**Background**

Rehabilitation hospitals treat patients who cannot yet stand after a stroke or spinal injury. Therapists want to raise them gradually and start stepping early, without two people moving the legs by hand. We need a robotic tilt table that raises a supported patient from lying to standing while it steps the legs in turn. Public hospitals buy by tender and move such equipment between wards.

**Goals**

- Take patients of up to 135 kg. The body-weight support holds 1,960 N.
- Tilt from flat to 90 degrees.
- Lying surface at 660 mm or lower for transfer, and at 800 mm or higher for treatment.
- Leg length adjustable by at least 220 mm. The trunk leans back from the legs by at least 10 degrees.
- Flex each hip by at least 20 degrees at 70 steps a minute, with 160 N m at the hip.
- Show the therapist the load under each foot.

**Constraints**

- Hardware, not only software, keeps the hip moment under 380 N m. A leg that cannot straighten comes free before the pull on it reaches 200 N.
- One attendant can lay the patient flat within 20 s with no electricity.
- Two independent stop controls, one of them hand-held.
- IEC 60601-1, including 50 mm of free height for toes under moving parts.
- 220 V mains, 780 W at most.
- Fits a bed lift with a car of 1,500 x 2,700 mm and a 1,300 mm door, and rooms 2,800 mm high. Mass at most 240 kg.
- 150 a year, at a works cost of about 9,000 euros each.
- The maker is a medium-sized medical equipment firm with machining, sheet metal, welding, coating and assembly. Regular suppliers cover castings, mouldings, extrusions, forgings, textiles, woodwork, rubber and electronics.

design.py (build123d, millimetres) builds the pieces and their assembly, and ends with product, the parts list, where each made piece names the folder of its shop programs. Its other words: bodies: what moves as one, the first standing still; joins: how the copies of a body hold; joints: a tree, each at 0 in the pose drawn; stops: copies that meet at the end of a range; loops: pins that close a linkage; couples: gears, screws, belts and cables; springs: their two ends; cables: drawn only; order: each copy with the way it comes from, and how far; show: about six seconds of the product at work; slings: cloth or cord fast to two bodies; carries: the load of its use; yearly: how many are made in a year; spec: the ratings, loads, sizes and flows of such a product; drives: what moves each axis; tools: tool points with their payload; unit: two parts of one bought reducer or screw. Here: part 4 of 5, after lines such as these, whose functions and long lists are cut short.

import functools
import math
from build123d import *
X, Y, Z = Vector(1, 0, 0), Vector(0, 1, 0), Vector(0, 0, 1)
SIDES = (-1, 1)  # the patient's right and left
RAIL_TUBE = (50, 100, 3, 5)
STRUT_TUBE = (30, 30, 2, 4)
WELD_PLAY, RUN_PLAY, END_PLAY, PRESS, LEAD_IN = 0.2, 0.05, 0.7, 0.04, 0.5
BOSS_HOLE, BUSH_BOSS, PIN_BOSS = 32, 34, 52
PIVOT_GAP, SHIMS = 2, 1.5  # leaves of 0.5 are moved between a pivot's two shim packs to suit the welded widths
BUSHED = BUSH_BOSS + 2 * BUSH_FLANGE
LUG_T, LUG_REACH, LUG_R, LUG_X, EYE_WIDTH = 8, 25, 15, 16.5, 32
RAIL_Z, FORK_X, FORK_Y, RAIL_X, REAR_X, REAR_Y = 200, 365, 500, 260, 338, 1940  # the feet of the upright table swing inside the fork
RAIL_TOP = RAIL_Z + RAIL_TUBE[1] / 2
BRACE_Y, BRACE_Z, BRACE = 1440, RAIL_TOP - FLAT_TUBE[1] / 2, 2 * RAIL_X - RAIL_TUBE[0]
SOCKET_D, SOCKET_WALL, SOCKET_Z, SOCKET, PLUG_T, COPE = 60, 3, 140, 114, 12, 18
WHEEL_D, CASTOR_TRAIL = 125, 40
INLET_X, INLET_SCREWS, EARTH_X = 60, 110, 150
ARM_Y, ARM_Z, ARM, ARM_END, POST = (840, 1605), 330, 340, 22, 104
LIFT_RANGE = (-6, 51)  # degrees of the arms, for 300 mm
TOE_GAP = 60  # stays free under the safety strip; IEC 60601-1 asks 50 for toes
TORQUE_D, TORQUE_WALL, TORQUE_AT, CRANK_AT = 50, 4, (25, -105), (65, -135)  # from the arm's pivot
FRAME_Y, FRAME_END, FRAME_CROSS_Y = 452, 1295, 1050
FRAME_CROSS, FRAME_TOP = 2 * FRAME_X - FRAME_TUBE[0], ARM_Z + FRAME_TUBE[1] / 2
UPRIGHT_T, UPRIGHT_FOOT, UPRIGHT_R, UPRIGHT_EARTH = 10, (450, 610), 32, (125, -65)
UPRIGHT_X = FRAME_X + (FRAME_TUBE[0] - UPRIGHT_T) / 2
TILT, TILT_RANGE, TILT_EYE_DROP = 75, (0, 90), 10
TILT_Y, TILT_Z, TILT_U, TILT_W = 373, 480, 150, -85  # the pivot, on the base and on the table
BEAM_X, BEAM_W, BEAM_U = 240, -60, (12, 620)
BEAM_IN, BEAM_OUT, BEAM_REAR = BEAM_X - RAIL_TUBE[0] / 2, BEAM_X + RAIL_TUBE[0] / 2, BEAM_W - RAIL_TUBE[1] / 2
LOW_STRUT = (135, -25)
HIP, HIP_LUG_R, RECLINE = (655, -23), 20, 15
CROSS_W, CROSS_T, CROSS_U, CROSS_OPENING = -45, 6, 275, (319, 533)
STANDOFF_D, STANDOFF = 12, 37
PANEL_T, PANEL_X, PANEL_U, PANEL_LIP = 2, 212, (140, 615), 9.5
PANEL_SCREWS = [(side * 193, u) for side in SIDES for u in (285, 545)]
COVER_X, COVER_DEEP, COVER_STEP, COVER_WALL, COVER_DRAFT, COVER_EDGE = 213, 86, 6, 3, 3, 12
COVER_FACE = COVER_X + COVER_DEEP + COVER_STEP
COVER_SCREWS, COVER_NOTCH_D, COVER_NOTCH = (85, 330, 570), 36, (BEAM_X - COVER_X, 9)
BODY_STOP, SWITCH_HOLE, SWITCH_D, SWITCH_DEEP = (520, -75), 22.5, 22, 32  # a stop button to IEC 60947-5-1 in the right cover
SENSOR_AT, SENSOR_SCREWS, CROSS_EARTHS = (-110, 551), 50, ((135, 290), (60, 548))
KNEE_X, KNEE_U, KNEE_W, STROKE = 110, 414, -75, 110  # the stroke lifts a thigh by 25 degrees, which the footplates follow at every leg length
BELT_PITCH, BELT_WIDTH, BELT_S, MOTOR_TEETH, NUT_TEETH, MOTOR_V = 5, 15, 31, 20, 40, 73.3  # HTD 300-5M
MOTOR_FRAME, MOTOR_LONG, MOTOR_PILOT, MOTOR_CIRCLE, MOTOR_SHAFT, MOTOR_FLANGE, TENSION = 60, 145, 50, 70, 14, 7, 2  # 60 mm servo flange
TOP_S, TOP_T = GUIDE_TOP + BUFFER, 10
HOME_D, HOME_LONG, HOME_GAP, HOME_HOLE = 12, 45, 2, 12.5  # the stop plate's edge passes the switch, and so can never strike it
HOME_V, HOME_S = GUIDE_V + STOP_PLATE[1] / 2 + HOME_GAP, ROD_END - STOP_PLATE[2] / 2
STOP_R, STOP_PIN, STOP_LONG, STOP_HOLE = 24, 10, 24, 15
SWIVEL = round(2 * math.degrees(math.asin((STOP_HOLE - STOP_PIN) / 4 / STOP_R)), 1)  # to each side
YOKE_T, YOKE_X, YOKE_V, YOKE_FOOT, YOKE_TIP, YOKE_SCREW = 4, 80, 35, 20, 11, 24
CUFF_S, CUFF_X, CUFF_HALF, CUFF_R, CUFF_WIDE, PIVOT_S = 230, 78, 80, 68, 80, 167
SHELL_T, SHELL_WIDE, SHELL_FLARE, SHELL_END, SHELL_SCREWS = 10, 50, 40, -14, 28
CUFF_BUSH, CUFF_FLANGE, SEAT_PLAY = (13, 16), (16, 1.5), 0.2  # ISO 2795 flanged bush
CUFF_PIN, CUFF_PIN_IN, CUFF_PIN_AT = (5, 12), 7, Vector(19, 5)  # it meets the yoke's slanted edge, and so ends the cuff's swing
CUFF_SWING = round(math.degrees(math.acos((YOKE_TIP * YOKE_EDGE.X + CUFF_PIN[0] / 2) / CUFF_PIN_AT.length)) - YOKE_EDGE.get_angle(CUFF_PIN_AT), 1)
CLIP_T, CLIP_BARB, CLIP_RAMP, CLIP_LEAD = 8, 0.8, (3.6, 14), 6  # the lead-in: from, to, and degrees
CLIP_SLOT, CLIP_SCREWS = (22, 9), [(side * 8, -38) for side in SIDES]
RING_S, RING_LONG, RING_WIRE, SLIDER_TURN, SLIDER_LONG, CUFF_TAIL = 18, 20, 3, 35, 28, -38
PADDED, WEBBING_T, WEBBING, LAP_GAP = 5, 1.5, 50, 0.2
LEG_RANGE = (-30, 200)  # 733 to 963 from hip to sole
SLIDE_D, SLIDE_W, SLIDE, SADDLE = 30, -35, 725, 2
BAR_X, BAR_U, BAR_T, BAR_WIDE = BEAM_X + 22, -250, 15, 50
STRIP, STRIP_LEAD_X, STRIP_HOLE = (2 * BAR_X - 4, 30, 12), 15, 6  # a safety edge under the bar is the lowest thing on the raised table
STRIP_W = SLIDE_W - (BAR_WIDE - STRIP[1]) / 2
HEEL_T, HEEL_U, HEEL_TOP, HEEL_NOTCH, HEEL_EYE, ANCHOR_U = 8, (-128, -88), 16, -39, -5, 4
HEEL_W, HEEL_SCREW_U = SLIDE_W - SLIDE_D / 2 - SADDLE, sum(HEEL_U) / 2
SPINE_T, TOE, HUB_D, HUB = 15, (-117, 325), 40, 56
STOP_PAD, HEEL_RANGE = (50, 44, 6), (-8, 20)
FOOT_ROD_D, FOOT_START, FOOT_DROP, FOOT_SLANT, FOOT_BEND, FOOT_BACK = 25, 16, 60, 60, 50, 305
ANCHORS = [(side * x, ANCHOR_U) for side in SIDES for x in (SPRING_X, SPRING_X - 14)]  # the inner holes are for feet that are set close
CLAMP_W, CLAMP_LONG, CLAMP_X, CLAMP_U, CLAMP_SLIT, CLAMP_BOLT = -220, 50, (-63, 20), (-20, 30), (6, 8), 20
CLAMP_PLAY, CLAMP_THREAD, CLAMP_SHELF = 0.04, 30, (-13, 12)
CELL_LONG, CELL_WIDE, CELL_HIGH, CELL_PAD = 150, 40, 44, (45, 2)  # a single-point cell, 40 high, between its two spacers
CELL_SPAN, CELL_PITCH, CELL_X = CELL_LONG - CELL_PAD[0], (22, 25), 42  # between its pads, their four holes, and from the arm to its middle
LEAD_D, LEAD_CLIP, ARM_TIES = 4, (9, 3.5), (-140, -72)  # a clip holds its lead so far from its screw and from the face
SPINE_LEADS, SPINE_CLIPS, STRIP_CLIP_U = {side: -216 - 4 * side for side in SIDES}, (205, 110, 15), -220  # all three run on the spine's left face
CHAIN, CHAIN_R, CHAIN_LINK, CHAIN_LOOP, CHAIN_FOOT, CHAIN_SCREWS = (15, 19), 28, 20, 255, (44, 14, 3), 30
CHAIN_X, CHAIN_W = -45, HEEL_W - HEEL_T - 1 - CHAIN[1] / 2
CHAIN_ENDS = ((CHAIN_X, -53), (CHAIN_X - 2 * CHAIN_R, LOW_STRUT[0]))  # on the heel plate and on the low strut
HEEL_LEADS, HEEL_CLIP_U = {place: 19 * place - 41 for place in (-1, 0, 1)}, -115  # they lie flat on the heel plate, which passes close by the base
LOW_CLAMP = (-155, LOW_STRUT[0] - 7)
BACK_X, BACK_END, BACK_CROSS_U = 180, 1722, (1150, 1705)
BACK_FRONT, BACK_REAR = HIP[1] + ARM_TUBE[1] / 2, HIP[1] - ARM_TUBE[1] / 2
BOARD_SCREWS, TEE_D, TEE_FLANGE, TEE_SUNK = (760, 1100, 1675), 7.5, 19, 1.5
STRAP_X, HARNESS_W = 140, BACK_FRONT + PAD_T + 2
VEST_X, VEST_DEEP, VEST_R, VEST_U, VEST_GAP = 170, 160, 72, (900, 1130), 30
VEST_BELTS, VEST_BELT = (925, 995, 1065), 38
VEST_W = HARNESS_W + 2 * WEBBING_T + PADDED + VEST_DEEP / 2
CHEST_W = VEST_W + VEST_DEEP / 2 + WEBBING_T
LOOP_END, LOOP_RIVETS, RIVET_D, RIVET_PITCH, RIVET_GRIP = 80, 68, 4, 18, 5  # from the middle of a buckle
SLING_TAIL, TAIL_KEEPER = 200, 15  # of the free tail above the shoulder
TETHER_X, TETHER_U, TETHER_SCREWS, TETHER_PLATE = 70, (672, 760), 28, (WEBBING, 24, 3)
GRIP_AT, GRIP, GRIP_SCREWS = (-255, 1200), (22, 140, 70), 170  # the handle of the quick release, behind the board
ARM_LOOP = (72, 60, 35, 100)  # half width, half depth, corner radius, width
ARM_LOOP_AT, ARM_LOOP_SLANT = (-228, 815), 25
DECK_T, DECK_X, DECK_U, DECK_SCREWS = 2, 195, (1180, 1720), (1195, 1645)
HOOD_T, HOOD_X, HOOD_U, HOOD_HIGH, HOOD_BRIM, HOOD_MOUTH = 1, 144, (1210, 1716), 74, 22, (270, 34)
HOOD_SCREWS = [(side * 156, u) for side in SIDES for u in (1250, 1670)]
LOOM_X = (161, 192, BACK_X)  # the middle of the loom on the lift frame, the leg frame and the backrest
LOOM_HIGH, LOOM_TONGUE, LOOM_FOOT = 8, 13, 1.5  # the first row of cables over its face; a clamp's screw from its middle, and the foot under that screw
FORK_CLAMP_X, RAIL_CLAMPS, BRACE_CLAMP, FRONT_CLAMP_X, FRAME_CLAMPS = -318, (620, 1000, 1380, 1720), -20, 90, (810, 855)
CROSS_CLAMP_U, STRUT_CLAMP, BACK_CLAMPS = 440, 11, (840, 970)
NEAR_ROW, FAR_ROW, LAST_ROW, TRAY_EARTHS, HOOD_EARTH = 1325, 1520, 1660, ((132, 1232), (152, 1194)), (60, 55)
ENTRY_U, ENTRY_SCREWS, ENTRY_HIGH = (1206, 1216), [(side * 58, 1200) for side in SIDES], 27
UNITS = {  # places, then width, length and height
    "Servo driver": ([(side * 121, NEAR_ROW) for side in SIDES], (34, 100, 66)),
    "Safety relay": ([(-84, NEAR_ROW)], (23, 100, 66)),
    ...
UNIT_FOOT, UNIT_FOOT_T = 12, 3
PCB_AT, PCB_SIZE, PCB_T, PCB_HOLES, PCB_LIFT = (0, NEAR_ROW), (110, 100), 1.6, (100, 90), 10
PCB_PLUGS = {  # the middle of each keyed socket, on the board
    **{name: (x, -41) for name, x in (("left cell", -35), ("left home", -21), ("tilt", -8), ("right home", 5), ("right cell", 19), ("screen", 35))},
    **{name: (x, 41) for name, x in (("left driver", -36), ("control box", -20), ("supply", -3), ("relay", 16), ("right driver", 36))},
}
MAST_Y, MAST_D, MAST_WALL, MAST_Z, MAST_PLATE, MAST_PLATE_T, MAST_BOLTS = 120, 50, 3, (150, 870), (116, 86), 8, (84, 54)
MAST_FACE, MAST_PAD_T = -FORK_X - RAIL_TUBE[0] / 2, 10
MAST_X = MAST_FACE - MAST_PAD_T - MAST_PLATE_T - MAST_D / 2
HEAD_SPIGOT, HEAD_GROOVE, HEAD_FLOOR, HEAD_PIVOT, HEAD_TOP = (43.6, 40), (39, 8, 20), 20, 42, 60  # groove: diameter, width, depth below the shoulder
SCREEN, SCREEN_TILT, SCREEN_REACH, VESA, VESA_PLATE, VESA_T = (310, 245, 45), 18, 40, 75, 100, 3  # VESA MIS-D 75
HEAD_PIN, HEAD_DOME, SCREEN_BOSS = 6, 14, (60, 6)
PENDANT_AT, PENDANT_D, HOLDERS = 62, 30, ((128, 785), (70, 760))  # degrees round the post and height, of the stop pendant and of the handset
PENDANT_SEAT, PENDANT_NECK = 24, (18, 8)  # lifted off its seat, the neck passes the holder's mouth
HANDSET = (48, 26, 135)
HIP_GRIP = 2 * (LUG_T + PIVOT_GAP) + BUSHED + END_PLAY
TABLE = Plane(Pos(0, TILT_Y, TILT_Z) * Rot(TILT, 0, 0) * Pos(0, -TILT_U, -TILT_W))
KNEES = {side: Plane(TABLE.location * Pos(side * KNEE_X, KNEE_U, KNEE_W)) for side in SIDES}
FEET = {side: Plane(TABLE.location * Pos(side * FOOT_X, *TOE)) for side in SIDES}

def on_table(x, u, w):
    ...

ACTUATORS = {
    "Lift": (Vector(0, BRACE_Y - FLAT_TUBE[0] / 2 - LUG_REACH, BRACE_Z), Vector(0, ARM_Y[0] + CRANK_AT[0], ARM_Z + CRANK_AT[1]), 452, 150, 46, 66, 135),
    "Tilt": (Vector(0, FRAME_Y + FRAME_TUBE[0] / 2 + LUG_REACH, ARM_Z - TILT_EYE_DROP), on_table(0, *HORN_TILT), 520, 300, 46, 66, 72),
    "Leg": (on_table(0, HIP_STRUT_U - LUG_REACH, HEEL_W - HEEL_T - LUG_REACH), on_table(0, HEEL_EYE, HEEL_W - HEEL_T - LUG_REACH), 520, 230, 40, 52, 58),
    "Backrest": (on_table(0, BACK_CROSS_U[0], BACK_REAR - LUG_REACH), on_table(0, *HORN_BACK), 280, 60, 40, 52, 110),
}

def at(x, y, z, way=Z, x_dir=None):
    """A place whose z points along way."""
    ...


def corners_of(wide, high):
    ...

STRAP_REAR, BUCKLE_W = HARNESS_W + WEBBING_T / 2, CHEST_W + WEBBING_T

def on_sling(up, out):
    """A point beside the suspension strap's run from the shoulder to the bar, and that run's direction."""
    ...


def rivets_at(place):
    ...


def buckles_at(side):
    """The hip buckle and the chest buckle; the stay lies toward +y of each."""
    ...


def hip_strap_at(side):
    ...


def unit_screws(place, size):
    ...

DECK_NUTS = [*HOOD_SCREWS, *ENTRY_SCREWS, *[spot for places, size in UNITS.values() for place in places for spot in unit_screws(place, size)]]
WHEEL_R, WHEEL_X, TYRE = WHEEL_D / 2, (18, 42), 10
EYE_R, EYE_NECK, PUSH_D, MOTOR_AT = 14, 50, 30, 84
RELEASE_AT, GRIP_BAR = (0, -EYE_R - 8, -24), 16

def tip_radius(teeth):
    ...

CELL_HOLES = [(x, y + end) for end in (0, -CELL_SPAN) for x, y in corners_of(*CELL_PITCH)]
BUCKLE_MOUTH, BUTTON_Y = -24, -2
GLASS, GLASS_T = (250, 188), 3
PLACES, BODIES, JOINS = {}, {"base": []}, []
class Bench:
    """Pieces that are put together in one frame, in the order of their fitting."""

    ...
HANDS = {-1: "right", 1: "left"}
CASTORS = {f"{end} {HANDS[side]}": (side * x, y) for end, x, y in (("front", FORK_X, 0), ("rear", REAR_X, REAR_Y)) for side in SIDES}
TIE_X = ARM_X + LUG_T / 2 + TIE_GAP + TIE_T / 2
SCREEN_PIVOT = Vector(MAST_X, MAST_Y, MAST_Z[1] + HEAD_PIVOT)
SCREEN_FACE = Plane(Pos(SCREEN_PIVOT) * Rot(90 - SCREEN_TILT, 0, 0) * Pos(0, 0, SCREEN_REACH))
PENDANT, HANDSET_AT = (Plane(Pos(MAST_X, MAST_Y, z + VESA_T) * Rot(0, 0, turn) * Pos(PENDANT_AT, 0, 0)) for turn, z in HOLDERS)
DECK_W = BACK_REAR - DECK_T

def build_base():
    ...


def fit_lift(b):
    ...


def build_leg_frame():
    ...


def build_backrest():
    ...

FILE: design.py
def fit_electrics(b):
    under = lambda x, u, deep=0: at(x, u, DECK_W - deep, -Z, -X)
    deck = Bench("backrest", TABLE, "electrics")
    tray = deck.put("Electrics tray", at(0, 0, DECK_W))
    posts = [(PCB_AT[0] + x, PCB_AT[1] + u) for x, u in corners_of(*PCB_HOLES)]
    deck.put_all("Board standoff", [under(x, u, -DECK_T) for x, u in posts], press=tray)
    deck.put_all("Clinch nut", [at(x, u, BACK_REAR) for x, u in DECK_NUTS], press=tray)
    deck.put_all("Earth nut", [at(*spot, BACK_REAR) for spot in TRAY_EARTHS], press=tray)
    deck.put("Motion board", under(*PCB_AT, PCB_LIFT - DECK_T))
    deck.screws("Cap screw M3x6", *[under(x, u, PCB_LIFT - DECK_T + PCB_T) for x, u in posts])
    for name, (places, size) in UNITS.items():
        deck.put_all(name, [under(*place) for place in places])
        deck.screws("Button screw M4x8", *[under(x, u, UNIT_FOOT_T) for place in places for x, u in unit_screws(place, size)])
    for spot in TRAY_EARTHS:
        deck.earth(under(*spot))
    deck.put("Cable entry", at(0, 0, DECK_W), -Z)
    deck.screws("Button screw M4x8", *[under(x, u, UNIT_FOOT_T) for x, u in ENTRY_SCREWS])
    b.take(deck, -Z)
    b.screws("Button screw M5x12", *[under(side * BACK_X, u) for side in SIDES for u in DECK_SCREWS])
    lid = Bench("backrest", TABLE, "hood")
    hood = lid.put("Electrics hood", at(0, sum(HOOD_U) / 2, DECK_W - HOOD_HIGH))
    lid.put("Earth nut", at(HOOD_EARTH[0], HOOD_U[0] + HOOD_T, DECK_W - HOOD_EARTH[1], Y), travel=20, press=hood)
    lid.earth(at(HOOD_EARTH[0], HOOD_U[0], DECK_W - HOOD_EARTH[1], -Y))
    b.take(lid, -Z)
    b.screws("Button screw M4x8", *[under(x, u, HOOD_T) for x, u in HOOD_SCREWS])


def fit_cuff(table, side):
    b = Bench(f"{HANDS[side]} ram", KNEES[side])
    b.steps = table.steps
    web = TOP_S + TOP_T
    b.put("Yoke", at(0, 0, web))
    b.screws("Cap screw M6x20", at(0, 0, web + YOKE_T))
    b.screws("Button screw M6x12", *[at(k * YOKE_SCREW, 0, web + YOKE_T) for k in SIDES])
    clips = {}
    for k in SIDES:
        clips[k] = b.put("Release clip", at(k * (YOKE_X + YOKE_T + CLIP_T / 2), 0, PIVOT_S, X), Z)
        b.screws("Button screw M4x12", *[at(k * (YOKE_X + YOKE_T + CLIP_T), v, PIVOT_S + s, X * k) for v, s in CLIP_SCREWS])
    cuff = Bench(f"{HANDS[side]} cuff", b.frame)
    shell = cuff.put("Cuff shell", at(0, 0, PIVOT_S, -Y))
    for k in SIDES:
        cuff.put("Cuff pin", at(k * (CUFF_X - CUFF_PIN_IN), k * CUFF_PIN_AT.X, PIVOT_S + CUFF_PIN_AT.Y, X * k), press=shell)
        cuff.put("Cuff bush", at(k * (CUFF_X + SEAT_PLAY), 0, PIVOT_S, X * k), body=b.body, snap=clips[k])
        cuff.put("Cuff stud", at(k * CUFF_X, 0, PIVOT_S, X * k), press=shell)
    strap = cuff.put("Cuff strap", at(0, 0, CUFF_S, Z, X * side), glue=shell)
    cuff.screws("Button screw M4x10", *[at(0, k * SHELL_SCREWS / 2, CUFF_S - CUFF_HALF) for k in SIDES])
    cuff.put("Cuff pad", at(0, 0, CUFF_S), Y, 100, sew=strap)
    cuff.put("Strap ring", at(side * (CUFF_X + WEBBING_T), 0, CUFF_S + RING_S, X * side, Z), X * side, 20, tie=strap)
    cuff.put("Strap slider", Pos(side * (CUFF_X - CUFF_R), 0, CUFF_S + CUFF_HALF - CUFF_R) * Rot(0, side * SLIDER_TURN, 0))
    b.take(cuff, Z)


def build_harness():
    b = Bench("backrest", TABLE, "harness")
    vest = b.put("Vest", at(0, sum(VEST_U) / 2, VEST_W))
    belts, tongues = [], []
    for u in VEST_BELTS:
        b.put("Belt buckle", at(0, u, CHEST_W - WEBBING_T, Z, Y))
        belts.append(b.put("Vest belt", at(0, u, VEST_W), in_place="threaded", sew=vest))
    back = b.put("Harness back", at(0, 0, HARNESS_W + WEBBING_T), -Z, sew=belts)
    for side in SIDES:
        stay = b.put("Harness stay", at(side * STRAP_X, 0, CHEST_W + WEBBING_T / 2, Z * side, X * side), -Y, 300, sew=belts)
        b.put("Hip strap", hip_strap_at(side), in_place="threaded", sew=[back, stay])
        b.put_all("Short rivet", rivets_at(hip_strap_at(side) * Pos(0, 0, BUCKLE_W)), travel=15)
        for place in buckles_at(side):
            place = Pos(0, 0, BUCKLE_W) * place
            b.put("Harness buckle", place)
            b.put("Buckle button", place * Pos(0, BUTTON_Y, 11), along_with=True)
            tongues.append(b.put("Buckle tongue", place, along_with=True))
            b.put("Buckle loop", place, in_place="threaded", sew=stay)
            b.put_all("Long rivet", rivets_at(place * Pos(0, LOOP_RIVETS, RIVET_GRIP - WEBBING_T)), travel=15)
        b.put("Groin strap", buckles_at(side)[0], in_place="threaded", sew=back, tie=tongues[-2])
        b.put("Shoulder pad", at(side * STRAP_X, 0, 0), Y, 120, sew=back)
        strap = b.put("Suspension strap", at(side * STRAP_X, 0, 0), in_place="threaded", sew=back, tie=["Sling bar-1", tongues[-1]])
        spot, way = on_sling(SLING_TAIL - 2 * TAIL_KEEPER, WEBBING_T)
        b.put("Tail keeper", at(side * STRAP_X, spot.X, spot.Y, Vector(0, -way.Y, way.X)), in_place="wound", tie=strap)
    b.put("Arm strap", Pos(*ARM_LOOP_AT, CHEST_W - ARM_LOOP[1]) * Rot(0, 0, ARM_LOOP_SLANT) * at(0, 0, 0, -Z), -X, 120, sew="Harness stay-1")
    return b


def build_right_cover():
    b = Bench("leg frame", TABLE, "right cover")
    b.put("Right cover", at(-COVER_X, 0, 0, -X))
    b.put("Stop switch", at(-COVER_FACE, *BODY_STOP, -X))
    b.put("Stop mushroom", at(-COVER_FACE, *BODY_STOP, -X), along_with=True)
    b.put("Ring nut", at(COVER_WALL - COVER_FACE, *BODY_STOP, X))
    return b


def fit_table(base):
    base.take(build_leg_frame(), TABLE.z_dir, 500)
    b = Bench("leg frame", TABLE)
    b.steps = base.steps
    for side in SIDES:
        b.shims(side * BEAM_IN, TILT_U, TILT_W, -side, -Y)
        b.pin("Pivot pin", side * (BEAM_IN + PIN_BOSS), TILT_U, TILT_W, side)
    b.actuator("Tilt", ("lift frame", "tilt case", "tilt rod", "leg frame"), -Z, (-Z, -Z))
    b.take(build_backrest(), Z)
    for side in SIDES:
        for k in SIDES:
            b.shims(side * BACK_X + k * (BUSHED / 2 + PIVOT_GAP), *HIP, -k, -Z)
        b.pin("Hip pin", side * (BACK_X + (HIP_GRIP - END_PLAY) / 2), *HIP, side)
    b.actuator("Backrest", ("backrest", "backrest case", "backrest rod", "leg frame"), -Z, (-Z, -Z), -X)
    face = CROSS_W + CROSS_T + STANDOFF + PANEL_T
    b.put("Leg panel", at(0, 0, face, -Z, -X), Z)
    b.screws("Button screw M5x12", *[at(x, u, face) for x, u in PANEL_SCREWS])
    b.take(build_right_cover(), -X, 130)
    b.put("Left cover", at(COVER_X, 0, 0, X), travel=130)
    for side in SIDES:
        b.screws("Button screw M5x12", *[at(side * COVER_FACE, u, BEAM_W, X * side) for u in COVER_SCREWS])
        fit_cuff(b, side)
    b.take(build_harness(), Z)  # its straps are passed round the bar with the buckles open
    for side in SIDES:
        b.put("Pelvis tether", at(side * TETHER_X, 0, 0), body="backrest", in_place="threaded", sew="Harness back-1")
        plate = at(side * TETHER_X, TETHER_U[0], BACK_FRONT - WEBBING_T, -Z)
        b.put("Tether plate", plate, body="backrest")
        b.screws("Button screw M6x16", *[plate * Pos(k * TETHER_SCREWS / 2, 0, TETHER_PLATE[2]) for k in SIDES], body="backrest")


def fit_screen(b):
    mast = Bench("base", name="screen post")
    plate = mast.put("Post plate", at(MAST_FACE - MAST_PAD_T, MAST_Y, RAIL_Z, -X))
    post = mast.put("Screen post", at(MAST_X, MAST_Y, MAST_Z[0]), -X, weld=plate)
    holders = [mast.put("Stop holder", seat.location * Pos(-PENDANT_AT, 0, -VESA_T), seat.x_dir, weld=post) for seat in (PENDANT, HANDSET_AT)]
    mast.put("Post boss", at(MAST_X, MAST_Y + MAST_D / 2 - MAST_WALL, MAST_Z[1] - HEAD_GROOVE[2], Y), weld=post)
    mast.put("Post cap", at(MAST_X, MAST_Y, MAST_Z[0], -Z), press=post)
    b.take(mast, -X)
    b.screws("Button screw M8x16", *[at(MAST_FACE - MAST_PAD_T - MAST_PLATE_T, MAST_Y + y, RAIL_Z + z, -X) for y, z in corners_of(*MAST_BOLTS)])
    for piece, seat, holder in (("Handset", HANDSET_AT, holders[1]), ("Stop pendant", PENDANT, holders[0])):
        b.put(piece, seat.location, rests=holder)
        b.steps[-1] = {"put": b.steps[-1]["put"], "path": [Z * (VESA_T + 1), seat.x_dir * 60]}
    b.put("Stop button", PENDANT.location * at(0, 0, -125, -Z), along_with=True)
    head = Bench("post head", Plane((MAST_X, MAST_Y, MAST_Z[1])))
    head.put("Head pin", at(0, STOP_LONG - HEAD_SPIGOT[0] / 2 + 0.4, -HEAD_GROOVE[2], -Y), press=head.put("Post head", at(0, 0, 0)))
    b.take(head, Z)
    b.put("Friction screw", at(MAST_X, MAST_Y + HEAD_GROOVE[0] / 2 + 10, MAST_Z[1] - HEAD_GROOVE[2], Y))
    screen = Bench("screen", SCREEN_FACE)
    mount = screen.put("Screen plate", at(0, 0, 0))
    pad = screen.put("Screen boss", at(0, 0, 0, -Z), weld=mount)
    screen.put("Screen lug", at(0, 0, -SCREEN_REACH, X, -Z), -Z, weld=pad)
    case = screen.put("Touchscreen", at(0, 0, VESA_T))
    screen.put("Touch glass", at(0, 2, VESA_T + SCREEN[2] - GLASS_T - 2), glue=case)
    screen.screws("Button screw M4x10", *[at(x, y, 0, -Z) for x, y in corners_of(VESA, VESA)])
    b.take(screen, -X)
    b.put("Long clamp lever", at(*(SCREEN_PIVOT - X * LUG_T / 2), -X, -Z.rotate(Axis.X, 20)), travel=35, body="post head")


SHOP_FLOOR = build_base()
fit_lift(SHOP_FLOOR)
fit_table(SHOP_FLOOR)
fit_screen(SHOP_FLOOR)


# Cables. A route lists (body, corner), or (body, point, direction) where the cable hangs free
# The middle of a free loop is listed with one of the two bodies between which it hangs

LANE = 8  # between the cables of a loom


def cable(d, *route, finish="black rubber"):
    """Rounds each corner of the route with four diameters, or what its straights allow."""
    spots, through = [Vector(point[1]) for point in route], []
    for k, (body, _, *way) in enumerate(route):
        before, here, after = spots[max(k - 1, 0)], spots[k], spots[min(k + 1, len(route) - 1)]
        if way or k in (0, len(route) - 1):
            through.append([body, here, Vector(*way or [after - before]).normalized()])
            continue
        come, go = (here - before).normalized(), (after - here).normalized()
        rooms = [(here - before).length / (1 if k == 1 else 2), (after - here).length / (1 if k == len(route) - 2 else 2)]
        back = min(max(4 * d * math.tan(math.radians(come.get_angle(go) / 2)), d), min(rooms) - 0.5)
        through += [[body, here - come * back, come], [body, here + go * back, go]]
    return {"d": d, "finish": finish, "through": through}


def on(body, frame, *corners):
    return [(body, frame.from_local_coords(corner)) for corner in corners]


def lane_x(side, lane, frame):
    """Cables lie four to a row, counted from the outside; a thin one may lie between two."""
    return side * (LOOM_X[frame] + LANE * (1.5 - lane % 4))


def lane_high(lane):
    return LOOM_HIGH + LANE * (lane // 4)


def socket(name, x=0, high=20, copy=0, end=-1):
    """A socket of a unit under the hood: x from its middle, high above the tray, at its foot end (-1) or head end (1)."""
    (places, size) = UNITS[name]
    return places[copy][0] + x, places[copy][1] + end * (size[1] / 2 + 1), DECK_W - high


def plug(name):
    x, y = PCB_PLUGS[name]
    return PCB_AT[0] - x, PCB_AT[1] + y, DECK_W + DECK_T - PCB_LIFT - PCB_T - 3.5


ROW_GAP = (socket("Control box")[1] + socket("Servo driver", end=1)[1]) / 2


def link(d, a, b):
    """A lead between two rows of units."""
    return cable(d, *on("backrest", TABLE, a, *([(a[0], ROW_GAP, a[2]), (b[0], ROW_GAP, b[2])] if abs(a[0] - b[0]) > d else []), b))


def head_link(d, a, b, aisle=None):
    """A lead behind the last row of units, and from there down the aisle at that x to the gap between the first two rows."""
    onward = [(aisle, ROW_GAP, b[2]), (b[0], ROW_GAP, b[2]), b] if aisle else [b]
    return cable(d, *on("backrest", TABLE, a, *[(x, HOOD_U[1] - 10, w) for x, _, w in (a, onward[0])], *onward))


def to_hood(target):
    """Through the cable entry, and over the board if the socket lies in the far row."""
    x, u, w = target
    corners = [(x, HOOD_U[0] + along, DECK_W - ENTRY_HIGH) for along in (-28, 25)] + [(x, HOOD_U[0] + 75, w)] if u > NEAR_ROW else [(x, HOOD_U[0] - 28, w)]
    return on("backrest", TABLE, *corners, target)


def past_hip(side, lane, target):
    """Behind the hip strut, then along the back rail."""
    x, back_x, high = lane_x(side, lane, 1), lane_x(side, lane, 2), lane_high(lane)
    return [("leg frame", on_table(x, BEAM_U[1], BEAM_REAR - high), TABLE.y_dir), ("leg frame", on_table(x, 700, -132 - high), TABLE.y_dir),
            ("backrest", on_table(back_x, 825, BACK_REAR - high), TABLE.y_dir),
            *on("backrest", TABLE, (back_x, 1010, BACK_REAR - high), (back_x - side * 30, 1178 - 0.45 * abs(target[0]) - lane, BACK_REAR - high - 4)), *to_hood(target)]


def along_beam(side, lane, target):
    x, high = lane_x(side, lane, 1), lane_high(lane)
    return [*on("leg frame", TABLE, (x, 270 + 5 * high, CROSS_W - high), (x, 490 - high, CROSS_W - high), (x, 563 - high, BEAM_REAR - high)), *past_hip(side, lane, target)]


def through_pivot(side, lane, target):
    """Up inside the upright and in a bow past the tilt pivot."""
    x = lane_x(side, lane, 0)
    return [("lift frame", (x, TILT_Y + 45, TILT_Z - 55), (0, -1, 0.8)), ("leg frame", on_table(x, TILT_U + 85, -58), TABLE.y_dir), *along_beam(side, lane, target)]


def along_frame(side, lane, y, target):
    """From a hanging loop up the inside of the lift frame's rail at y, then along its top."""
    inside, x, top = side * (FRAME_CROSS / 2 - 9), lane_x(side, lane, 0), FRAME_TOP + LOOM_HIGH
    return [("base", (inside, y + 130, BELOW), -Y), ("lift frame", (inside, y, ARM_Z - 15), Z), *on("lift frame", Plane.XY, (inside, y, top + 12), (x, y - 90, top), (x, TILT_Y + 162, top)), *through_pivot(side, lane, target)]


def over_brace(side, lane, target):
    """From under the base up behind the brace, and across it into the loop that follows the lift."""
    x, top = lane_x(side, lane, 0), RAIL_TOP + LOOM_HIGH
    return [*on("base", Plane.XY, (x, BRACE_Y + 58, BELOW), (x, BRACE_Y + 58, top)), ("base", (x, BRACE_Y - 35, top), -Y), *along_frame(side, lane, FRAME_CROSS_Y + 100 - 15 * lane, target)]


def from_post(lane, target):
    """Down behind the screen post, then under the right rails."""
    x, y, across_y = MAST_X + LANE * (lane - 1.5), BEHIND_POST, FORK_Y - LANE * (lane - 1.5)
    return [*on("base", Plane.XY, (x, y, BELOW), *[(LANE * lane - 12 - x, y, BELOW) for x, y in ((FORK_X, 260), (FORK_X, across_y), (RAIL_X, across_y), (RAIL_X, BRACE_Y))]),
            *over_brace(-1, lane, target)]


def actuator_lead(name, body, z):
    """Out of the back of the gear case, to a corner at z."""
    d = ACTUATORS[name][4]
    return on(body, Plane(PLACES[f"{name} actuator"][0]), (d / 2, d / 2 + 9, EYE_NECK), (d / 2, d / 2 + 9, z))


def off_foot(side):
    """From the load cell along the foot arm, in a bow that follows the foot's swing, and back along the spine; the right lead crosses over its edge."""
    foot, u, beside = f"{HANDS[side]} foot", SPINE_LEADS[side], SPINE_T / 2 + LEAD_CLIP[1]
    cell_x, cell_u = -side * (CELL_X + CELL_WIDE / 2), CLAMP_SHELF[1] - FOOT_DROP + CELL_HIGH / 2
    arm_x, out_x, across_w = -side * (FOOT_ROD_D + LEAD_D) / 2, cell_x - side * 18, ARM_TIES[0] - 30
    bow = [((55, -195, 295), -X)] if side > 0 else [((-60, -165, 290), X), ((-5, -156, 248), X), ((22, -183, 246), -TABLE.y_dir)]
    return [*on(foot, FEET[side], (cell_x, cell_u, CLAMP_W), (out_x, cell_u, CLAMP_W), (out_x, -FOOT_DROP, across_w), (arm_x, -FOOT_DROP, across_w)),
            (foot, FEET[side].from_local_coords((arm_x, -FOOT_DROP, ARM_TIES[1] + 5)), TABLE.z_dir), *[("carriage", on_table(*spot), way) for spot, way in bow],
            ("carriage", on_table(beside, u, SPINE_CLIPS[0] + 12), -TABLE.z_dir), *on("carriage", TABLE, (beside, u, -13 - 4 * side), (beside, -172, -22 - 4 * side))]


def off_carriage(place, lane, target):
    """Up behind the heel plate, through the drag chain as one of three leads side by side, and back up through the clamp on the low strut."""
    w, fixed_x, clamp_x, clamp_w = CHAIN_W + place * (LEAD_D + 0.5), CHAIN_ENDS[1][0], LOW_CLAMP[0] + place * LANE, LOW_STRUT[1] - STRUT_TUBE[1] / 2 - LOOM_HIGH
    up, turn_u = TABLE.y_dir, LOW_CLAMP[1] - 15
    return [*on("carriage", TABLE, *[(HEEL_LEADS[place], HEEL_CLIP_U + along, HEEL_W - HEEL_T - LEAD_CLIP[1]) for along in (-25, 12)], (CHAIN_X, CHAIN_ENDS[0][1] - CHAIN_FOOT[1], w)),
            ("leg frame", on_table(CHAIN_X, CHAIN_LOOP, w), up), ("leg frame", on_table(CHAIN_X - CHAIN_R, CHAIN_LOOP + CHAIN_R, w), -X), ("leg frame", on_table(fixed_x, CHAIN_LOOP, w), -up),
            ("leg frame", on_table(fixed_x, turn_u, w), -up), ("leg frame", on_table((fixed_x + clamp_x) / 2, turn_u - CHAIN_R, (w + clamp_w) / 2), TABLE.z_dir * 0.4 - X),
            ("leg frame", on_table(clamp_x, turn_u, clamp_w), up), *on("leg frame", TABLE, (clamp_x, TILT_U + 50, clamp_w)), *along_beam(-1, lane, target)]


def leg_cables(side):
    hand, knee, k = HANDS[side], KNEES[side], SIDES.index(side)
    servo = lambda d, x, v, lane, pin: cable(
        d, *on(f"{hand} drive", knee, (x, MOTOR_V + 43, 40 - MOTOR_LONG), (x, v, 40 - MOTOR_LONG), (x, v, -48)),
        *on("leg frame", TABLE, (lane_x(side, lane, 1), KNEE_U + v, BEAM_REAR - lane_high(lane))), *past_hip(side, lane, socket("Servo driver", pin, copy=k)))
    return [
        servo(7, side * 12, 146, 6, side * 6),
        servo(5, -side * 12, 158, 7, -side * 6),
        cable(3, *on(f"{hand} drive", knee, (0, HOME_V + HOME_LONG, HOME_S), (0, 30, HOME_S), (0, MOTOR_V, -MOTOR_LONG), (0, 134, -MOTOR_LONG), (0, 134, -48)),
              *on("leg frame", TABLE, (lane_x(side, 4, 1), KNEE_U + 134, BEAM_REAR - lane_high(4))), *past_hip(side, 4, plug(f"{hand} home"))),
        cable(LEAD_D, *off_foot(side), *off_carriage(side, 0 if side < 0 else 10.5, plug(f"{hand} cell")), finish="light grey plastic"),
    ]


BELOW = RAIL_Z - RAIL_TUBE[1] / 2 - LOOM_HIGH
INLET_Y, INLET_Z = REAR_Y + RAIL_TUBE[0] / 2, RAIL_Z - 30
CORD_TOP = PENDANT.origin + Z * 30
BEHIND_POST = MAST_Y + MAST_D / 2 + 5
HANDSET_FOOT = HANDSET_AT.origin - Z * (PENDANT_NECK[1] + HANDSET[2])
STOP_LEAD = (SWITCH_DEEP - 8 - COVER_FACE, BODY_STOP[0], BODY_STOP[1] - SWITCH_D / 2 + 2)
TILT_ROD, AISLE_X = Plane(PLACES["Tilt actuator rod"][0]), -46

CABLES = [
    cable(7, *on("base", Plane.XY, (INLET_X, INLET_Y + 28, INLET_Z), (INLET_X, INLET_Y + 28, BELOW), (RAIL_X, REAR_Y - 60, BELOW), (RAIL_X, BRACE_Y + 130, BELOW)), *over_brace(1, 1, socket("Mains terminal", -5))),
    cable(3, *on("base", Plane.XY, (INLET_X + 35, INLET_Y + 12, INLET_Z), (INLET_X + 35, INLET_Y + 12, INLET_Z - 14), (EARTH_X, INLET_Y + 2.2, INLET_Z - 14), (EARTH_X, INLET_Y + 2.2, RAIL_Z - 16)), finish="green plastic"),
    cable(3, *on("backrest", TABLE, socket("Mains terminal", 8, 13), (socket("Mains terminal", 8)[0], TRAY_EARTHS[0][1], DECK_W - 2.2), (TRAY_EARTHS[0][0] - 16, TRAY_EARTHS[0][1], DECK_W - 2.2)), finish="green plastic"),
    cable(6, *actuator_lead("Lift", "lift case", 20), *on("base", Plane.XY, (110, BRACE_Y - 85, RAIL_TOP + 17)), ("base", (110, BRACE_Y - 135, RAIL_TOP + 17), -Y), *along_frame(1, 2, 960, socket("Control box", 24, 50))),
    cable(6, *actuator_lead("Tilt", "tilt case", 12), *on("lift frame", Plane.XY, (FRONT_CLAMP_X - 35, FRAME_Y + 50, ARM_Z), (FRONT_CLAMP_X - 35, FRAME_Y + 36, ARM_Z + 42)),
          *on("lift frame", Plane.XY, *[(FRONT_CLAMP_X + side * 35, FRAME_Y, ARM_Z + 42) for side in SIDES]), *through_pivot(1, 3, socket("Control box", 12, 50))),
    cable(6, *actuator_lead("Leg", "leg frame", -10), *on("leg frame", TABLE, (lane_x(-1, 5, 1), 565, BEAM_REAR - lane_high(5) - 2)), *past_hip(-1, 5, socket("Control box", -12, 50))),
    cable(6, *actuator_lead("Backrest", "backrest case", 20), ("backrest", on_table(-62, 1156, -92)), *to_hood(socket("Control box", -31, 50))),
    *leg_cables(-1), *leg_cables(1),

    cable(3, *on("leg frame", TABLE, (SENSOR_AT[0] - 19, SENSOR_AT[1] - 8, CROSS_W - 13), (lane_x(-1, 3, 1), SENSOR_AT[1] - 8, CROSS_W - 13), (lane_x(-1, 3, 1), 560, BEAM_REAR - lane_high(11))),
          *past_hip(-1, 11, plug("tilt"))),
    cable(7, ("screen", SCREEN_FACE.from_local_coords((-85, -104, 14)), -SCREEN_FACE.y_dir - SCREEN_FACE.z_dir), ("base", (MAST_X - 85, MAST_Y - 40, 610), (0, 1, -0.6)),
          ("base", (MAST_X - 38, BEHIND_POST + 6, 585), (1, 0.2, -0.3)), ("base", (MAST_X - LANE / 2, BEHIND_POST, 550), -Z), *from_post(1, plug("screen"))),
    cable(5, ("base", CORD_TOP, Z), ("base", CORD_TOP + Vector(-12, 18, 22), (-12, 18, 0)), ("base", CORD_TOP + Vector(-24, 36, 0), -Z), ("base", CORD_TOP + Vector(-28, 36, -230), -Z),
          ("base", (MAST_X - 25, BEHIND_POST + 28, 530), (1, -0.7, -0.2)), ("base", (MAST_X + LANE / 2, BEHIND_POST, 480), -Z), *from_post(2, socket("Safety relay", 4, 14))),
    cable(5, ("base", HANDSET_FOOT, -Z), ("base", HANDSET_FOOT + Vector(0, 45, -300), Y), ("base", HANDSET_FOOT + Vector(-6, 75, -150), Z), ("base", HANDSET_FOOT + Vector(-9, 25, -100), -Y),
          ("base", (MAST_X + 1.5 * LANE, BEHIND_POST, 440), -Z), *from_post(3, socket("Control box", 0, 50)), finish="light grey plastic"),
    cable(5, *on("leg frame", TABLE, STOP_LEAD, (*STOP_LEAD[:2], BEAM_REAR - lane_high(9)), (lane_x(-1, 9, 1), 570, BEAM_REAR - lane_high(9))), *past_hip(-1, 9, socket("Safety relay", -4, 26))),
    cable(LEAD_D, *on("carriage", TABLE, (STRIP_LEAD_X, BAR_U - BAR_T, STRIP_W), (STRIP_LEAD_X, BAR_U + 4, STRIP_W), *[(SPINE_T / 2 + LEAD_CLIP[1], STRIP_CLIP_U + along, STRIP_W) for along in (-10, 30)]),
          *off_carriage(0, 10, socket("Control box", 34, 50))),
    # The Bowden cable of the quick release
    cable(5, ("tilt rod", TILT_ROD.from_local_coords(RELEASE_AT), TILT_ROD.z_dir), ("backrest", on_table(-95, 875, -98), TABLE.y_dir * 0.3 + TABLE.z_dir * 0.2 - X),
          *[("backrest", on_table(lane_x(-1, 8, 2), BACK_CLAMPS[1] + side * 10, BACK_REAR - lane_high(8)), TABLE.y_dir) for side in SIDES],
          ("backrest", on_table(GRIP_AT[0], GRIP_AT[1] - GRIP[1] / 2, BACK_FRONT - GRIP[2] / 2), TABLE.y_dir)),
    cable(3, *on("leg frame", TABLE, (CROSS_EARTHS[1][0] + 16, CROSS_EARTHS[1][1], CROSS_W - 2.2), (150, CROSS_EARTHS[1][1], CROSS_W - 2.2), (lane_x(1, 5, 1), 562, BEAM_REAR - lane_high(5))),
          *past_hip(1, 5, socket("Mains terminal", 8, 26)), finish="green plastic"),
    cable(3, ("lift frame", (UPRIGHT_X - UPRIGHT_T / 2 - 2.2, TILT_Y + UPRIGHT_EARTH[0] - 16, TILT_Z + UPRIGHT_EARTH[1]), -Y), ("lift frame", (140, TILT_Y + 25, TILT_Z - 10), (0, -1, 1.5)),
          ("leg frame", on_table(CROSS_EARTHS[0][0], CROSS_EARTHS[0][1] - 16, CROSS_W - 2.2), TABLE.y_dir), finish="green plastic"),
    cable(3, *on("backrest", TABLE, (TRAY_EARTHS[1][0] - 16, TRAY_EARTHS[1][1], DECK_W - 2.2), (101, TRAY_EARTHS[1][1], DECK_W - 2.2), (101, HOOD_U[0] - 6, DECK_W - HOOD_EARTH[1]),
                 (HOOD_EARTH[0] + 16, HOOD_U[0] - 2.2, DECK_W - HOOD_EARTH[1])), finish="green plastic"),
    link(6, socket("Mains terminal", 9, end=1), socket("Servo supply", -8)),
    link(6, socket("Mains terminal", 0, 24, end=1), socket("Actuator supply", 36, 24)),
    link(4, socket("Control box", -26, 22), socket("Logic supply", 7, 22)),
    link(5, socket("Brake chopper", 0, 50), socket("Servo driver", 6, 50, end=1)),
    link(6, socket("Servo supply", 30), socket("Servo driver", 6, copy=1, end=1)),
    link(6, socket("Servo supply", 10, 42), socket("Servo driver", -6, 42, end=1)),
    link(5, socket("Battery", 9, 40, end=1), socket("Backup module", -9, 40)),
    head_link(5, socket("Actuator supply", -20, 24, end=1), socket("Backup module", 25, 24, end=1)),
    head_link(5, socket("Backup module", 0, 34, end=1), socket("Drive contactor", 15, 34, end=1)),
    head_link(5, socket("Drive contactor", -15, 53, end=1), socket("Control box", 20, 53, end=1)),
    head_link(4, socket("Backup module", -20, 14, end=1), socket("Logic supply", -8, 14), AISLE_X),
    head_link(4, socket("Drive contactor", 0, 45, end=1), socket("Safety relay", 0, 45, end=1), AISLE_X),
    link(4, socket("Logic supply", -6, 24), plug("supply")),
    link(3, plug("relay"), socket("Safety relay", 4, 18, end=1)),
    link(3, plug("control box"), socket("Control box", 20, 13)),
    link(3, socket("Safety relay", 4, 28, end=1), socket("Control box", -34, 28)),
    *[link(3, plug(f"{HANDS[side]} driver"), socket("Servo driver", -side * 8, 13, k, 1)) for k, side in enumerate(SIDES)],
    *[link(3, socket("Safety relay", side * 4, 58, end=1), socket("Servo driver", 0, 58, k, 1)) for k, side in enumerate(SIDES)],
]


# Joints

def hinge(name, on, moves, place, axis=X, **words):
    return {"name": name, "type": "hinge", "on": on, "moves": moves, "at": Vector(place), "axis": axis, **words}


def slide(name, on, moves, place, axis, **words):
    return {**hinge(name, on, moves, place, axis, **words), "type": "slide"}


def actuator_joints(name, on):
    rear, eye, shut, stroke = ACTUATORS[name][:4]
    out, name = (eye - rear).length - shut, name.lower()
    return [hinge(f"{name} actuator eye", on, f"{name} case", rear),
            slide(f"{name} actuator stroke", f"{name} case", f"{name} rod", eye, (eye - rear).normalized(), range=[-out, stroke - out])]


def least_lift(tilt, leg):
    """The lowest angle of the arms that leaves the toe gap under the safety strip."""
    edge = Vector(0, BAR_U - BAR_T - STRIP[2] - leg - TILT_U, STRIP_W - STRIP[1] / 2 - TILT_W).rotate(Axis.X, tilt)
    return math.ceil(math.degrees(math.asin((TOE_GAP - TILT_Z - edge.Z) / ARM)))


# The Control box reads its four encoders, and lets neither lift, tilt nor leg length pass least_lift. In the same way it keeps
# the carriage off the base and the upright table's arms at 40 degrees at most, and reclines the backrest only at a height from which the table can be laid flat. At FREE_LIFT every axis has its whole range
FREE_LIFT = {"lift": least_lift(TILT_RANGE[1], LEG_RANGE[1])}
SCREEN_SWIVEL = round(180 - 2 * math.degrees(math.atan2(HEAD_PIN, HEAD_GROOVE[0])), 1)
CRANKS = [Vector(0, y + CRANK_AT[0], ARM_Z + CRANK_AT[1]) for y in ARM_Y]

JOINTS = [
    hinge("lift", "base", "front arms", (0, ARM_Y[0], ARM_Z), -X, range=LIFT_RANGE),
    hinge("front arm end", "front arms", "lift frame", (0, ARM_Y[0] - ARM, ARM_Z)),
    hinge("rear arm pivot", "base", "rear arms", (0, ARM_Y[1], ARM_Z), -X),
    *[hinge(f"{hand} tie pin", "front arms", f"{hand} tie", CRANKS[0] + X * side * TIE_X) for side, hand in HANDS.items()],
    *actuator_joints("Lift", "base"),
    hinge("tilt", "lift frame", "leg frame", (0, TILT_Y, TILT_Z), range=[angle - TILT for angle in TILT_RANGE], after=FREE_LIFT),
    *actuator_joints("Tilt", "lift frame"),
    hinge("recline", "leg frame", "backrest", on_table(0, *HIP), -X, range=[0, RECLINE]),
    *actuator_joints("Backrest", "backrest"),
    slide("leg length", "leg frame", "carriage", on_table(0, 0, SLIDE_W), -TABLE.y_dir, range=LEG_RANGE, after=FREE_LIFT),
    # Swivels and cuffs turn freely, and stand as the patient's thighs hold them
    *[joint for side, hand in HANDS.items() for knee in [KNEES[side]] for joint in (
        hinge(f"{hand} swivel", "leg frame", f"{hand} drive", knee.origin, -X, range=[-SWIVEL, SWIVEL], holds_by="load", posed=True),
        slide(f"{hand} knee", f"{hand} drive", f"{hand} ram", knee.origin, knee.z_dir, range=[0, STROKE]),
        hinge(f"{hand} cuff", f"{hand} ram", f"{hand} cuff", knee.origin + knee.z_dir * PIVOT_S, -X, range=[-CUFF_SWING, CUFF_SWING], holds_by="load", posed=True),
        hinge(f"{hand} ball nut", f"{hand} drive", f"{hand} nut", knee.origin, knee.z_dir),
        hinge(f"{hand} servo", f"{hand} drive", f"{hand} rotor", knee.origin + knee.y_dir * MOTOR_V, knee.z_dir),
        hinge(f"{hand} heel", "carriage", f"{hand} foot", FEET[side].origin, range=HEEL_RANGE, holds_by="load"))],
    hinge("screen swivel", "base", "post head", SCREEN_PIVOT, Z, range=[-SCREEN_SWIVEL, SCREEN_SWIVEL], holds_by=["Friction screw-1", "Post head-1"]),
    hinge("screen tilt", "post head", "screen", SCREEN_PIVOT, -X, range=[-28, 21], holds_by=["Long clamp lever-3", "Screen lug-1"]),
    *[joint for name, (x, y) in CASTORS.items() for joint in (
        hinge(f"{name} castor", "base", f"{name} castor", (x, y, SOCKET_Z), Z),
        hinge(f"{name} wheels", f"{name} castor", f"{name} wheels", (x, y + CASTOR_TRAIL, WHEEL_R)))],
]
LOOPS = [{"between": bodies, "at": Vector(place), "axis": X} for *bodies, place in [
    ("rear arms", "lift frame", (0, ARM_Y[1] - ARM, ARM_Z)),
    *[(f"{hand} tie", "rear arms", CRANKS[1] + X * side * TIE_X) for side, hand in HANDS.items()],
    ("lift rod", "front arms", ACTUATORS["Lift"][1]),
    ("tilt rod", "leg frame", ACTUATORS["Tilt"][1]),
    ("backrest rod", "leg frame", ACTUATORS["Backrest"][1])]]


def step_with(hand):
    """One thigh rises by 25 degrees while the other leg stretches and treads its heel down."""
    moves = (("knee", STROKE - 2, 0), ("swivel", -1, 0), ("cuff", 26, 0), ("heel", 15, HEEL_RANGE[0] + 1 if hand else 0))
    return {f"{leg} {joint}": bent if leg == hand else straight for leg in HANDS.values() for joint, bent, straight in moves}


# What each piece is

def tapped(d, pitch, start, end, spots=((0, 0),), male=False):
    return [{"male": male, "d": d, "pitch": pitch, "from": [x, y, start], "to": [x, y, end]} for x, y in spots]


def made(material, finish, *names, **words):
    return {name: {"folder": name.lower().replace(" ", "_"), "material": material, "finish": finish, **words} for name in names}


def bought(name, material, finish, grams, **words):
    return {"bought": name, "material": material, "finish": finish, "grams": grams, **words}


def bought_actuator(name, newtons, speed, amps, grams, option=""):
    unit = f"linear actuator 24 V {amps} A, {newtons} N, {speed} mm/s, stroke {ACTUATORS[name][3]}, self-locking worm, safety nut, Hall encoder, limit switches, suppressed, IPX4{option}"
    return {f"{name} actuator": bought(unit, "PA6-GF30", BLACK_PLASTIC, 0.8 * grams), f"{name} actuator rod": bought(unit, "stainless steel 304", "stainless steel", 0.2 * grams)}


S235, STAINLESS, STEEL = "mild steel S235", "stainless steel 304", "bearing steel 100Cr6"
WHITE, BLACK_PLASTIC, BLACK_CLOTH, CASE_GREY = "#eeece6 paint", "black plastic", "#1b1b1d fabric", "#c9c9c4 plastic"
CASTOR = "twin-wheel medical castor 125 with hood and brake, stem M12, 200 kg"
SERVO = "servo motor 60 mm, 48 V 400 W, 1.27 N m, 3.8 N m peak, 6000 rpm at most, with encoder and a brake that holds 0.4 N m and slips at 0.8 N m at most"
BALL_SCREW = "rolled ball screw 16 x 10 with flanged nut, wipers and machined end"
NUT_BEARING = "angular contact ball bearing 7005, sealed, 25 x 47 x 12"
PANEL_PC = "12 inch touchscreen panel computer 12 V 30 W, wide-range input, VESA 75"
PENDANT_STOP = "hand-held emergency stop button, latching, two break contacts"
BODY_SWITCH = "emergency stop button 22, mushroom 40, latching, two break contacts"
BUCKLE = "push-button harness buckle with length adjuster for webbing 50, 10 kN"
DRAG_CHAIN = "drag chain 15 x 19, bend radius 28, 26 links of 20, with side brackets and strain relief"
RELEASE_HANDLE = "bow handle with a guarded trigger and a Bowden cable of 600, for an actuator's quick release"
SCREWS = {"Cap": "ISO4762", "Button": "ISO7380", "Set": "ISO4026", "Countersunk": "ISO10642"}

PIECES = {
    **made("structural steel S355", WHITE, "Fork rail", "Fork cross"),
    **made(S235, WHITE, "Weld nut", "Tilt lug", "Main rail", "Rear cross", "Base brace", "Castor socket", "Socket floor", "Lift post", "Post pad",
           "Bush boss", "Pin boss", "Clevis lug", "Lift arm", "Crank plate", "Lift lever", "Torque tube", "Frame rail", "Frame front", "Frame cross", "Upright",
           "Leg beam", "Hip strut", "Low strut", "Tilt horn", "Hip lug", "Knee crosspiece", "Cover standoff", "Foot bar", "Foot spine", "Toe hub",
           "Back rail", "Back cross", "Bolt sleeve", "Post plate", "Screen post", "Post boss", "Stop holder", "Screen lug", "Screen plate", "Screen boss"),
    **made(S235, WHITE, "Heel plate", threads=tapped(8, 1.25, HEEL_T, 0, ANCHORS)),
    **made(S235, "black paint", "Lift tie", "Rod guard"),
    **made(S235, "zinc steel", "Top plate", "Stop plate", "Bearing cover"),
    **made("steel C45", "zinc steel", "Pivot pin", "Hip pin", "Tie pin", "Guide tube"),
    **made("alloy steel 42CrMo4", "zinc steel", "Clevis pin"),
    **made("steel C45", "blackened steel", "Stub shaft", "Nut spindle", "Nut spacer"),
    **made("hardened shaft steel", "steel", "Knee rod"),
    **made("steel C45", "chrome", "Carriage rod", "Toe shaft"),
    **made("steel DC01", WHITE, "Leg panel", "Electrics hood"),
    **made("steel DC01", "black paint", "Belt guard", "Nut guard"),
    **made("galvanised steel DX51D", "zinc steel", "Electrics tray"),
    **made(STAINLESS, "stainless steel", "Yoke", "Cuff stud", "Toe sleeve", "Foot collar", "Foot arm", "Arm tail", "Spring peg", "Strap keeper", "Strap eye",
           "Sling bracket", "Sling bar", "Tether plate"),
    **made("aluminium 6061-T6", "aluminium", "Drive baseplate", "Bearing block", "Cuff shell", "Foot clamp", "Footplate"),
    **made("aluminium 6061-T6", WHITE, "Post head"),
    **made("acetal (POM)", BLACK_PLASTIC, "Glide block", "Release clip", "Table rest"),
    **made("ABS", "#eeece6 plastic", "Left cover", "Right cover"),
    **made("ABS", "#8d9092 plastic", "Foot tray"),
    **made("rubber NR", "#dedcd4 rubber", "Stop pad"),
    **made("plywood", "plywood", "Back board"),
    **made("foam", "#e6dfb8 foam", "Pad foam"),
    **made("fabric", "#a9a59a fabric", "Pad cover"),
    **made("fabric", "#8f9390 fabric", "Arm strap"),
    **made("fabric", BLACK_CLOTH, "Cuff pad", "Cuff strap", "Foot strap", "Suspension strap", "Harness back", "Vest", "Vest belt", "Harness stay", "Shoulder pad", "Groin strap", "Buckle loop",
           "Hip strap", "Pelvis tether", "Tail keeper"),
    **made("FR4", "green", "Motion board"),
    # Screws lock by a nylon patch to DIN 267-28, since an adhesive would crack the plastic covers and cases
    **{name: {"bought": f"{SCREWS[name.split()[0]]} {name.split()[-1]}, nylon patch", "finish": "zinc steel"} for name in PLACES if " screw M" in name},
    "Earth screw": {"bought": "ISO7380 M5x8, nylon patch"},
    "Friction screw": {"bought": "ISO4026 M6x10, nylon tip, nylon patch"},
    "Earth nut": {"bought": "CLINCH M5"},
    "Clinch nut": {"bought": "CLINCH M4"},
    "Motor nut": {"bought": "ISO4032 M5"},
    "Peg washer": {"bought": "ISO7089 M8"},
    "Long rivet": {"bought": f"RIVET {RIVET_D}x{RIVET_GRIP}", "finish": "chrome"},
    "Short rivet": {"bought": f"RIVET {RIVET_D}x{2 * WEBBING_T:g}", "finish": "chrome"},
    "Switch nut": {"bought": "ISO4035 M12x1"},
    "Board standoff": {"bought": f"STANDOFF M3x{PCB_LIFT}"},
    "Stop pin": {"bought": f"ISO2338 {STOP_PIN}x{STOP_LONG}"},
    "Head pin": {"bought": f"ISO2338 {HEAD_PIN}x{STOP_LONG}"},
    "Cuff pin": {"bought": f"ISO2338 {CUFF_PIN[0]}x{CUFF_PIN[1]}"},
    "E-clip": {"bought": "DIN6799 10"},
    "Swivel bearing inner": {"bought": "BEARING 6001"},
    "Swivel bearing outer": {"bought": "BEARING 6001"},
    "Circlip": bought("circlip for a shaft of 20, to DIN 471", "spring steel", "blackened steel", 1.3, flexible=True),
    "End washer": bought("large washer 8.4 x 24 x 2, to ISO 7093", STAINLESS, "stainless steel", 6),
    "Saddle washer": bought("saddle washer 8.4 x 20 for a round of 30", S235, "zinc steel", 5),
    "Arm saddle": bought("saddle washer 10.5 x 20 for a round of 25", STAINLESS, "stainless steel", 5),
    "Shim pack": bought("three shim rings 20 x 28 x 0.5, to DIN 988", "steel DC01", "steel", 3.6),
    "Earth lug": bought("ring terminal M5 for the earth wire", "copper", "tin", 1.2),
    "Tee nut": bought("pronged tee nut M6", "steel DC01", "zinc steel", 4, threads=tapped(6, 1, TEE_SUNK, -10)),
    "Flanged bush": bought("PTFE-lined flanged plain bush 20 x 23 x 16.5", "phosphor bronze", "bronze", 16),
    "Cuff bush": bought("oil-filled sintered bronze flanged plain bush 10 x 13 x 16", "sintered bronze", "bronze", 7),
    "Frame cap": bought("ribbed end cap for tube 40 x 60 x 3", "LDPE", BLACK_PLASTIC, 7),
    "Arm cap": bought("ribbed end cap for tube 30 x 50 x 3", "LDPE", BLACK_PLASTIC, 5),
    "Guard cap": bought("ribbed end cap for tube 40 x 60 x 1.5", "LDPE", BLACK_PLASTIC, 7),
    "Loom clamp": bought("screw-on loom saddle with strap, 34 x 24", "PA6", "#eeece6 plastic", 4),
    "Lead clip": bought("screw-on P-clip for a lead of 4", "PA6", "#eeece6 plastic", 0.5),
    "Cable tie": bought("cable tie 4.8 x 120", "PA6", "#eeece6 plastic", 0.7, flexible=True),
    "Drag chain": bought(DRAG_CHAIN, "PA6-GF30", BLACK_PLASTIC, 45),
    "Drag chain end": bought(DRAG_CHAIN, "PA6-GF30", BLACK_PLASTIC, 22),
    "Release handle": bought(RELEASE_HANDLE, "aluminium A380", "dark grey paint", 230),
    "Release trigger": bought(RELEASE_HANDLE, "PA6", "#d0202a plastic", 9),
    "Post cap": bought("ribbed end cap for tube 50 x 3", "LDPE", "#eeece6 plastic", 13),
    "Cable entry": bought("split cable entry strip with strain relief, IP54", "PA6 V0", BLACK_PLASTIC, 95),
    "Socket cap": bought("ribbed end cap for tube 60 x 3", "LDPE", "#33383a plastic", 17),
    "Short clamp lever": bought("adjustable clamp lever 63, screw M6 x 10", "PA6-GF30", BLACK_PLASTIC, 45, threads=tapped(6, 1, 0, -10, male=True)),
    "Long clamp lever": bought("adjustable clamp lever 92, screw M8 x 25", "PA6-GF30", BLACK_PLASTIC, 85, threads=tapped(8, 1.25, 0, -25, male=True)),
    "Castor stem": bought(CASTOR, "steel C45", "zinc steel", 160, threads=tapped(12, 1.75, 0, 20, male=True)),
    "Castor hood": bought(CASTOR, "PA6", "#e2e0d8 plastic", 420),
    "Castor wheels": bought(CASTOR, "PA6", "#d2d1c6 plastic", 340),
    "Castor tyre": bought(CASTOR, "TPU", "#5f6366 rubber", 90),
    **bought_actuator("Lift", 10000, 6, 9, 4200),
    **bought_actuator("Tilt", 10000, 6, 9, 5300, ", inward quick release by Bowden cable, braked to 20 mm/s"),
    **bought_actuator("Leg", 3000, 8, 4, 2500),
    **bought_actuator("Backrest", 8000, 4, 6, 2600),
    "Servo motor": bought(SERVO, "aluminium 6063-T6", "black paint", 1350),
    "Servo rotor": bought(SERVO, "steel C45", "steel", 500),
    "Motor pulley": bought("toothed pulley HTD 20-5M-15, bore 14 with keyway", "aluminium 6061-T6", "aluminium", 32,
                           threads=[{"male": False, "d": 4, "pitch": 0.7, "from": [-tip_radius(MOTOR_TEETH), 0, 0], "to": [-MOTOR_SHAFT / 2, 0, 0]}]),
    "Nut pulley": bought("toothed pulley HTD 40-5M-15, recessed for a flange of 48", "aluminium 6061-T6", "aluminium", 95),  # a stock pulley that its supplier recesses and drills to order
    "Toothed belt": bought("toothed belt HTD 300-5M-15", "rubber CR", "black rubber", 18),
    "Ball screw": bought(BALL_SCREW, STEEL, "steel", 290, threads=tapped(6, 1, TOP_S + TOP_T - 0.5, TOP_S + TOP_T - 20)),
    "Ball nut": bought(BALL_SCREW, STEEL, "steel", 210),
    "Nut bearing inner": bought(NUT_BEARING, STEEL, "steel", 28),
    "Nut bearing outer": bought(NUT_BEARING, STEEL, "steel", 50),
    "Lock nut": bought("self-locking slotted nut KM5, M25 x 1.5", "steel C45", "steel", 30, threads=tapped(25, 1.5, 0, 7)),
    "Linear bushing": bought("linear ball bushing LM16UU with wipers", STEEL, "steel", 70),
    "Long bushing": bought("linear ball bushing LM16LUU with wipers", STEEL, "steel", 145),
    "Bellows": bought("vented bellows of coated cloth, 79 x 102 inside, 40 to 170 long", "fabric", "#8f9390 fabric", 55),
    "Rod buffer": bought("rubber buffer ring 16 x 24 x 15", "rubber NBR", "black rubber", 6),
    "End buffer": bought("rubber buffer ring 18 x 28 x 15", "rubber NBR", "black rubber", 7),
    "Home switch": bought("inductive home switch M12 x 1, flush, range 4 mm, 12 V, NPN", "brass C360", "chrome", 30, threads=tapped(HOME_D, 1, 0, -HOME_LONG, male=True)),
    "Load cell": bought("single-point load cell 300 kg for a platform of 400 x 400, 2 mV/V, four M8 at each end, with spacers", "aluminium 7075-T6", "aluminium", 520,
                        threads=tapped(8, 1.25, CELL_HIGH, 0, CELL_HOLES)),
    "Foot spring": bought("extension spring with screwed-in eyes, wire 2.8, outer 40, 24 coils, free length 98, initial tension 22 N, 0.5 N/mm", "spring steel", "zinc steel", 175),
    "Harness buckle": bought(BUCKLE, "PA6", "#2a2a2c plastic", 70),
    "Buckle button": bought(BUCKLE, "PA6", "#d0202a plastic", 5),
    "Buckle tongue": bought(BUCKLE, "steel C45", "chrome", 45),
    "Belt buckle": bought("side-release buckle for webbing 38, with a ladder lock at each end", "acetal (POM)", "#303033 plastic", 22),
    "Strap ring": bought("rectangular ring for webbing 50", STAINLESS, "stainless steel", 10),
    "Strap slider": bought("curved slider for webbing 50", STAINLESS, "stainless steel", 18),
    "Servo driver": bought("servo driver 48 V, 10 A with its current limit fixed at 6.3 A, RS-485, brake output, safe torque off", "aluminium 6063-T6", "dark grey paint", 350),
    "Safety relay": bought("safety relay 12 V, two channels, four contacts 8 A, feedback loop", "PA6 V0", "#e3b91c plastic", 180),
    "Mains terminal": bought("covered mains terminal block 250 V 16 A, live, neutral and earth, with cord clamp", "PA6 V0", CASE_GREY, 110),
    "Logic supply": bought("enclosed DC-DC converter 24 V to 12 V 5 A 60 W", "PC V0", BLACK_PLASTIC, 150),
    "Brake chopper": bought("shunt regulator 48 V, opens at 52 V, with brake resistor 2 ohm 50 W", "aluminium 6063-T6", "dark grey paint", 280),
    "Servo supply": bought("enclosed medical power supply 220 V to 48 V 6.25 A 300 W", "aluminium 5052-H32", "aluminium", 1100),
    "Control box": bought("actuator control box 24 V 12 A, four channels, separate logic supply, handset socket, stop input, safety edge input, RS-485", "PC-ABS V0", CASE_GREY, 380),
    "Actuator supply": bought("enclosed medical power supply 220 V to 24 V 12.5 A 300 W", "aluminium 5052-H32", "aluminium", 600),
    "Backup module": bought("DC backup module 24 V 15 A with charger and buzzer, parts its battery from the load after 5 min or at 21 V", "PC V0", CASE_GREY, 250),
    "Drive contactor": bought("miniature contactor, coil 24 V with suppressor, two poles 20 A DC, mirror contact", "PA6 V0", CASE_GREY, 220),
    "Battery": bought("sealed lead backup battery 24 V 1.3 Ah with fuse", "ABS V0", CASE_GREY, 1400),
    "Tilt sensor": bought("inclinometer 5 V, 0 to 90 degrees", "PA6-GF30", BLACK_PLASTIC, 45),
    "Mains inlet": bought("mains inlet box IEC C14, 220 V, with two-pole switch, two fuses 5 A and filter", "PC-ABS V0", CASE_GREY, 260),
    "Touchscreen": bought(PANEL_PC, "PC-ABS V0", "#151517 plastic", 2400, threads=tapped(4, 0.7, 0, 9, corners_of(VESA, VESA))),
    "Touch glass": bought(PANEL_PC, "PC", "#c4837c plastic", 300),
    "Stop pendant": bought(PENDANT_STOP, "ABS", BLACK_PLASTIC, 110),
    "Stop button": bought(PENDANT_STOP, "ABS", "#d0202a plastic", 10),
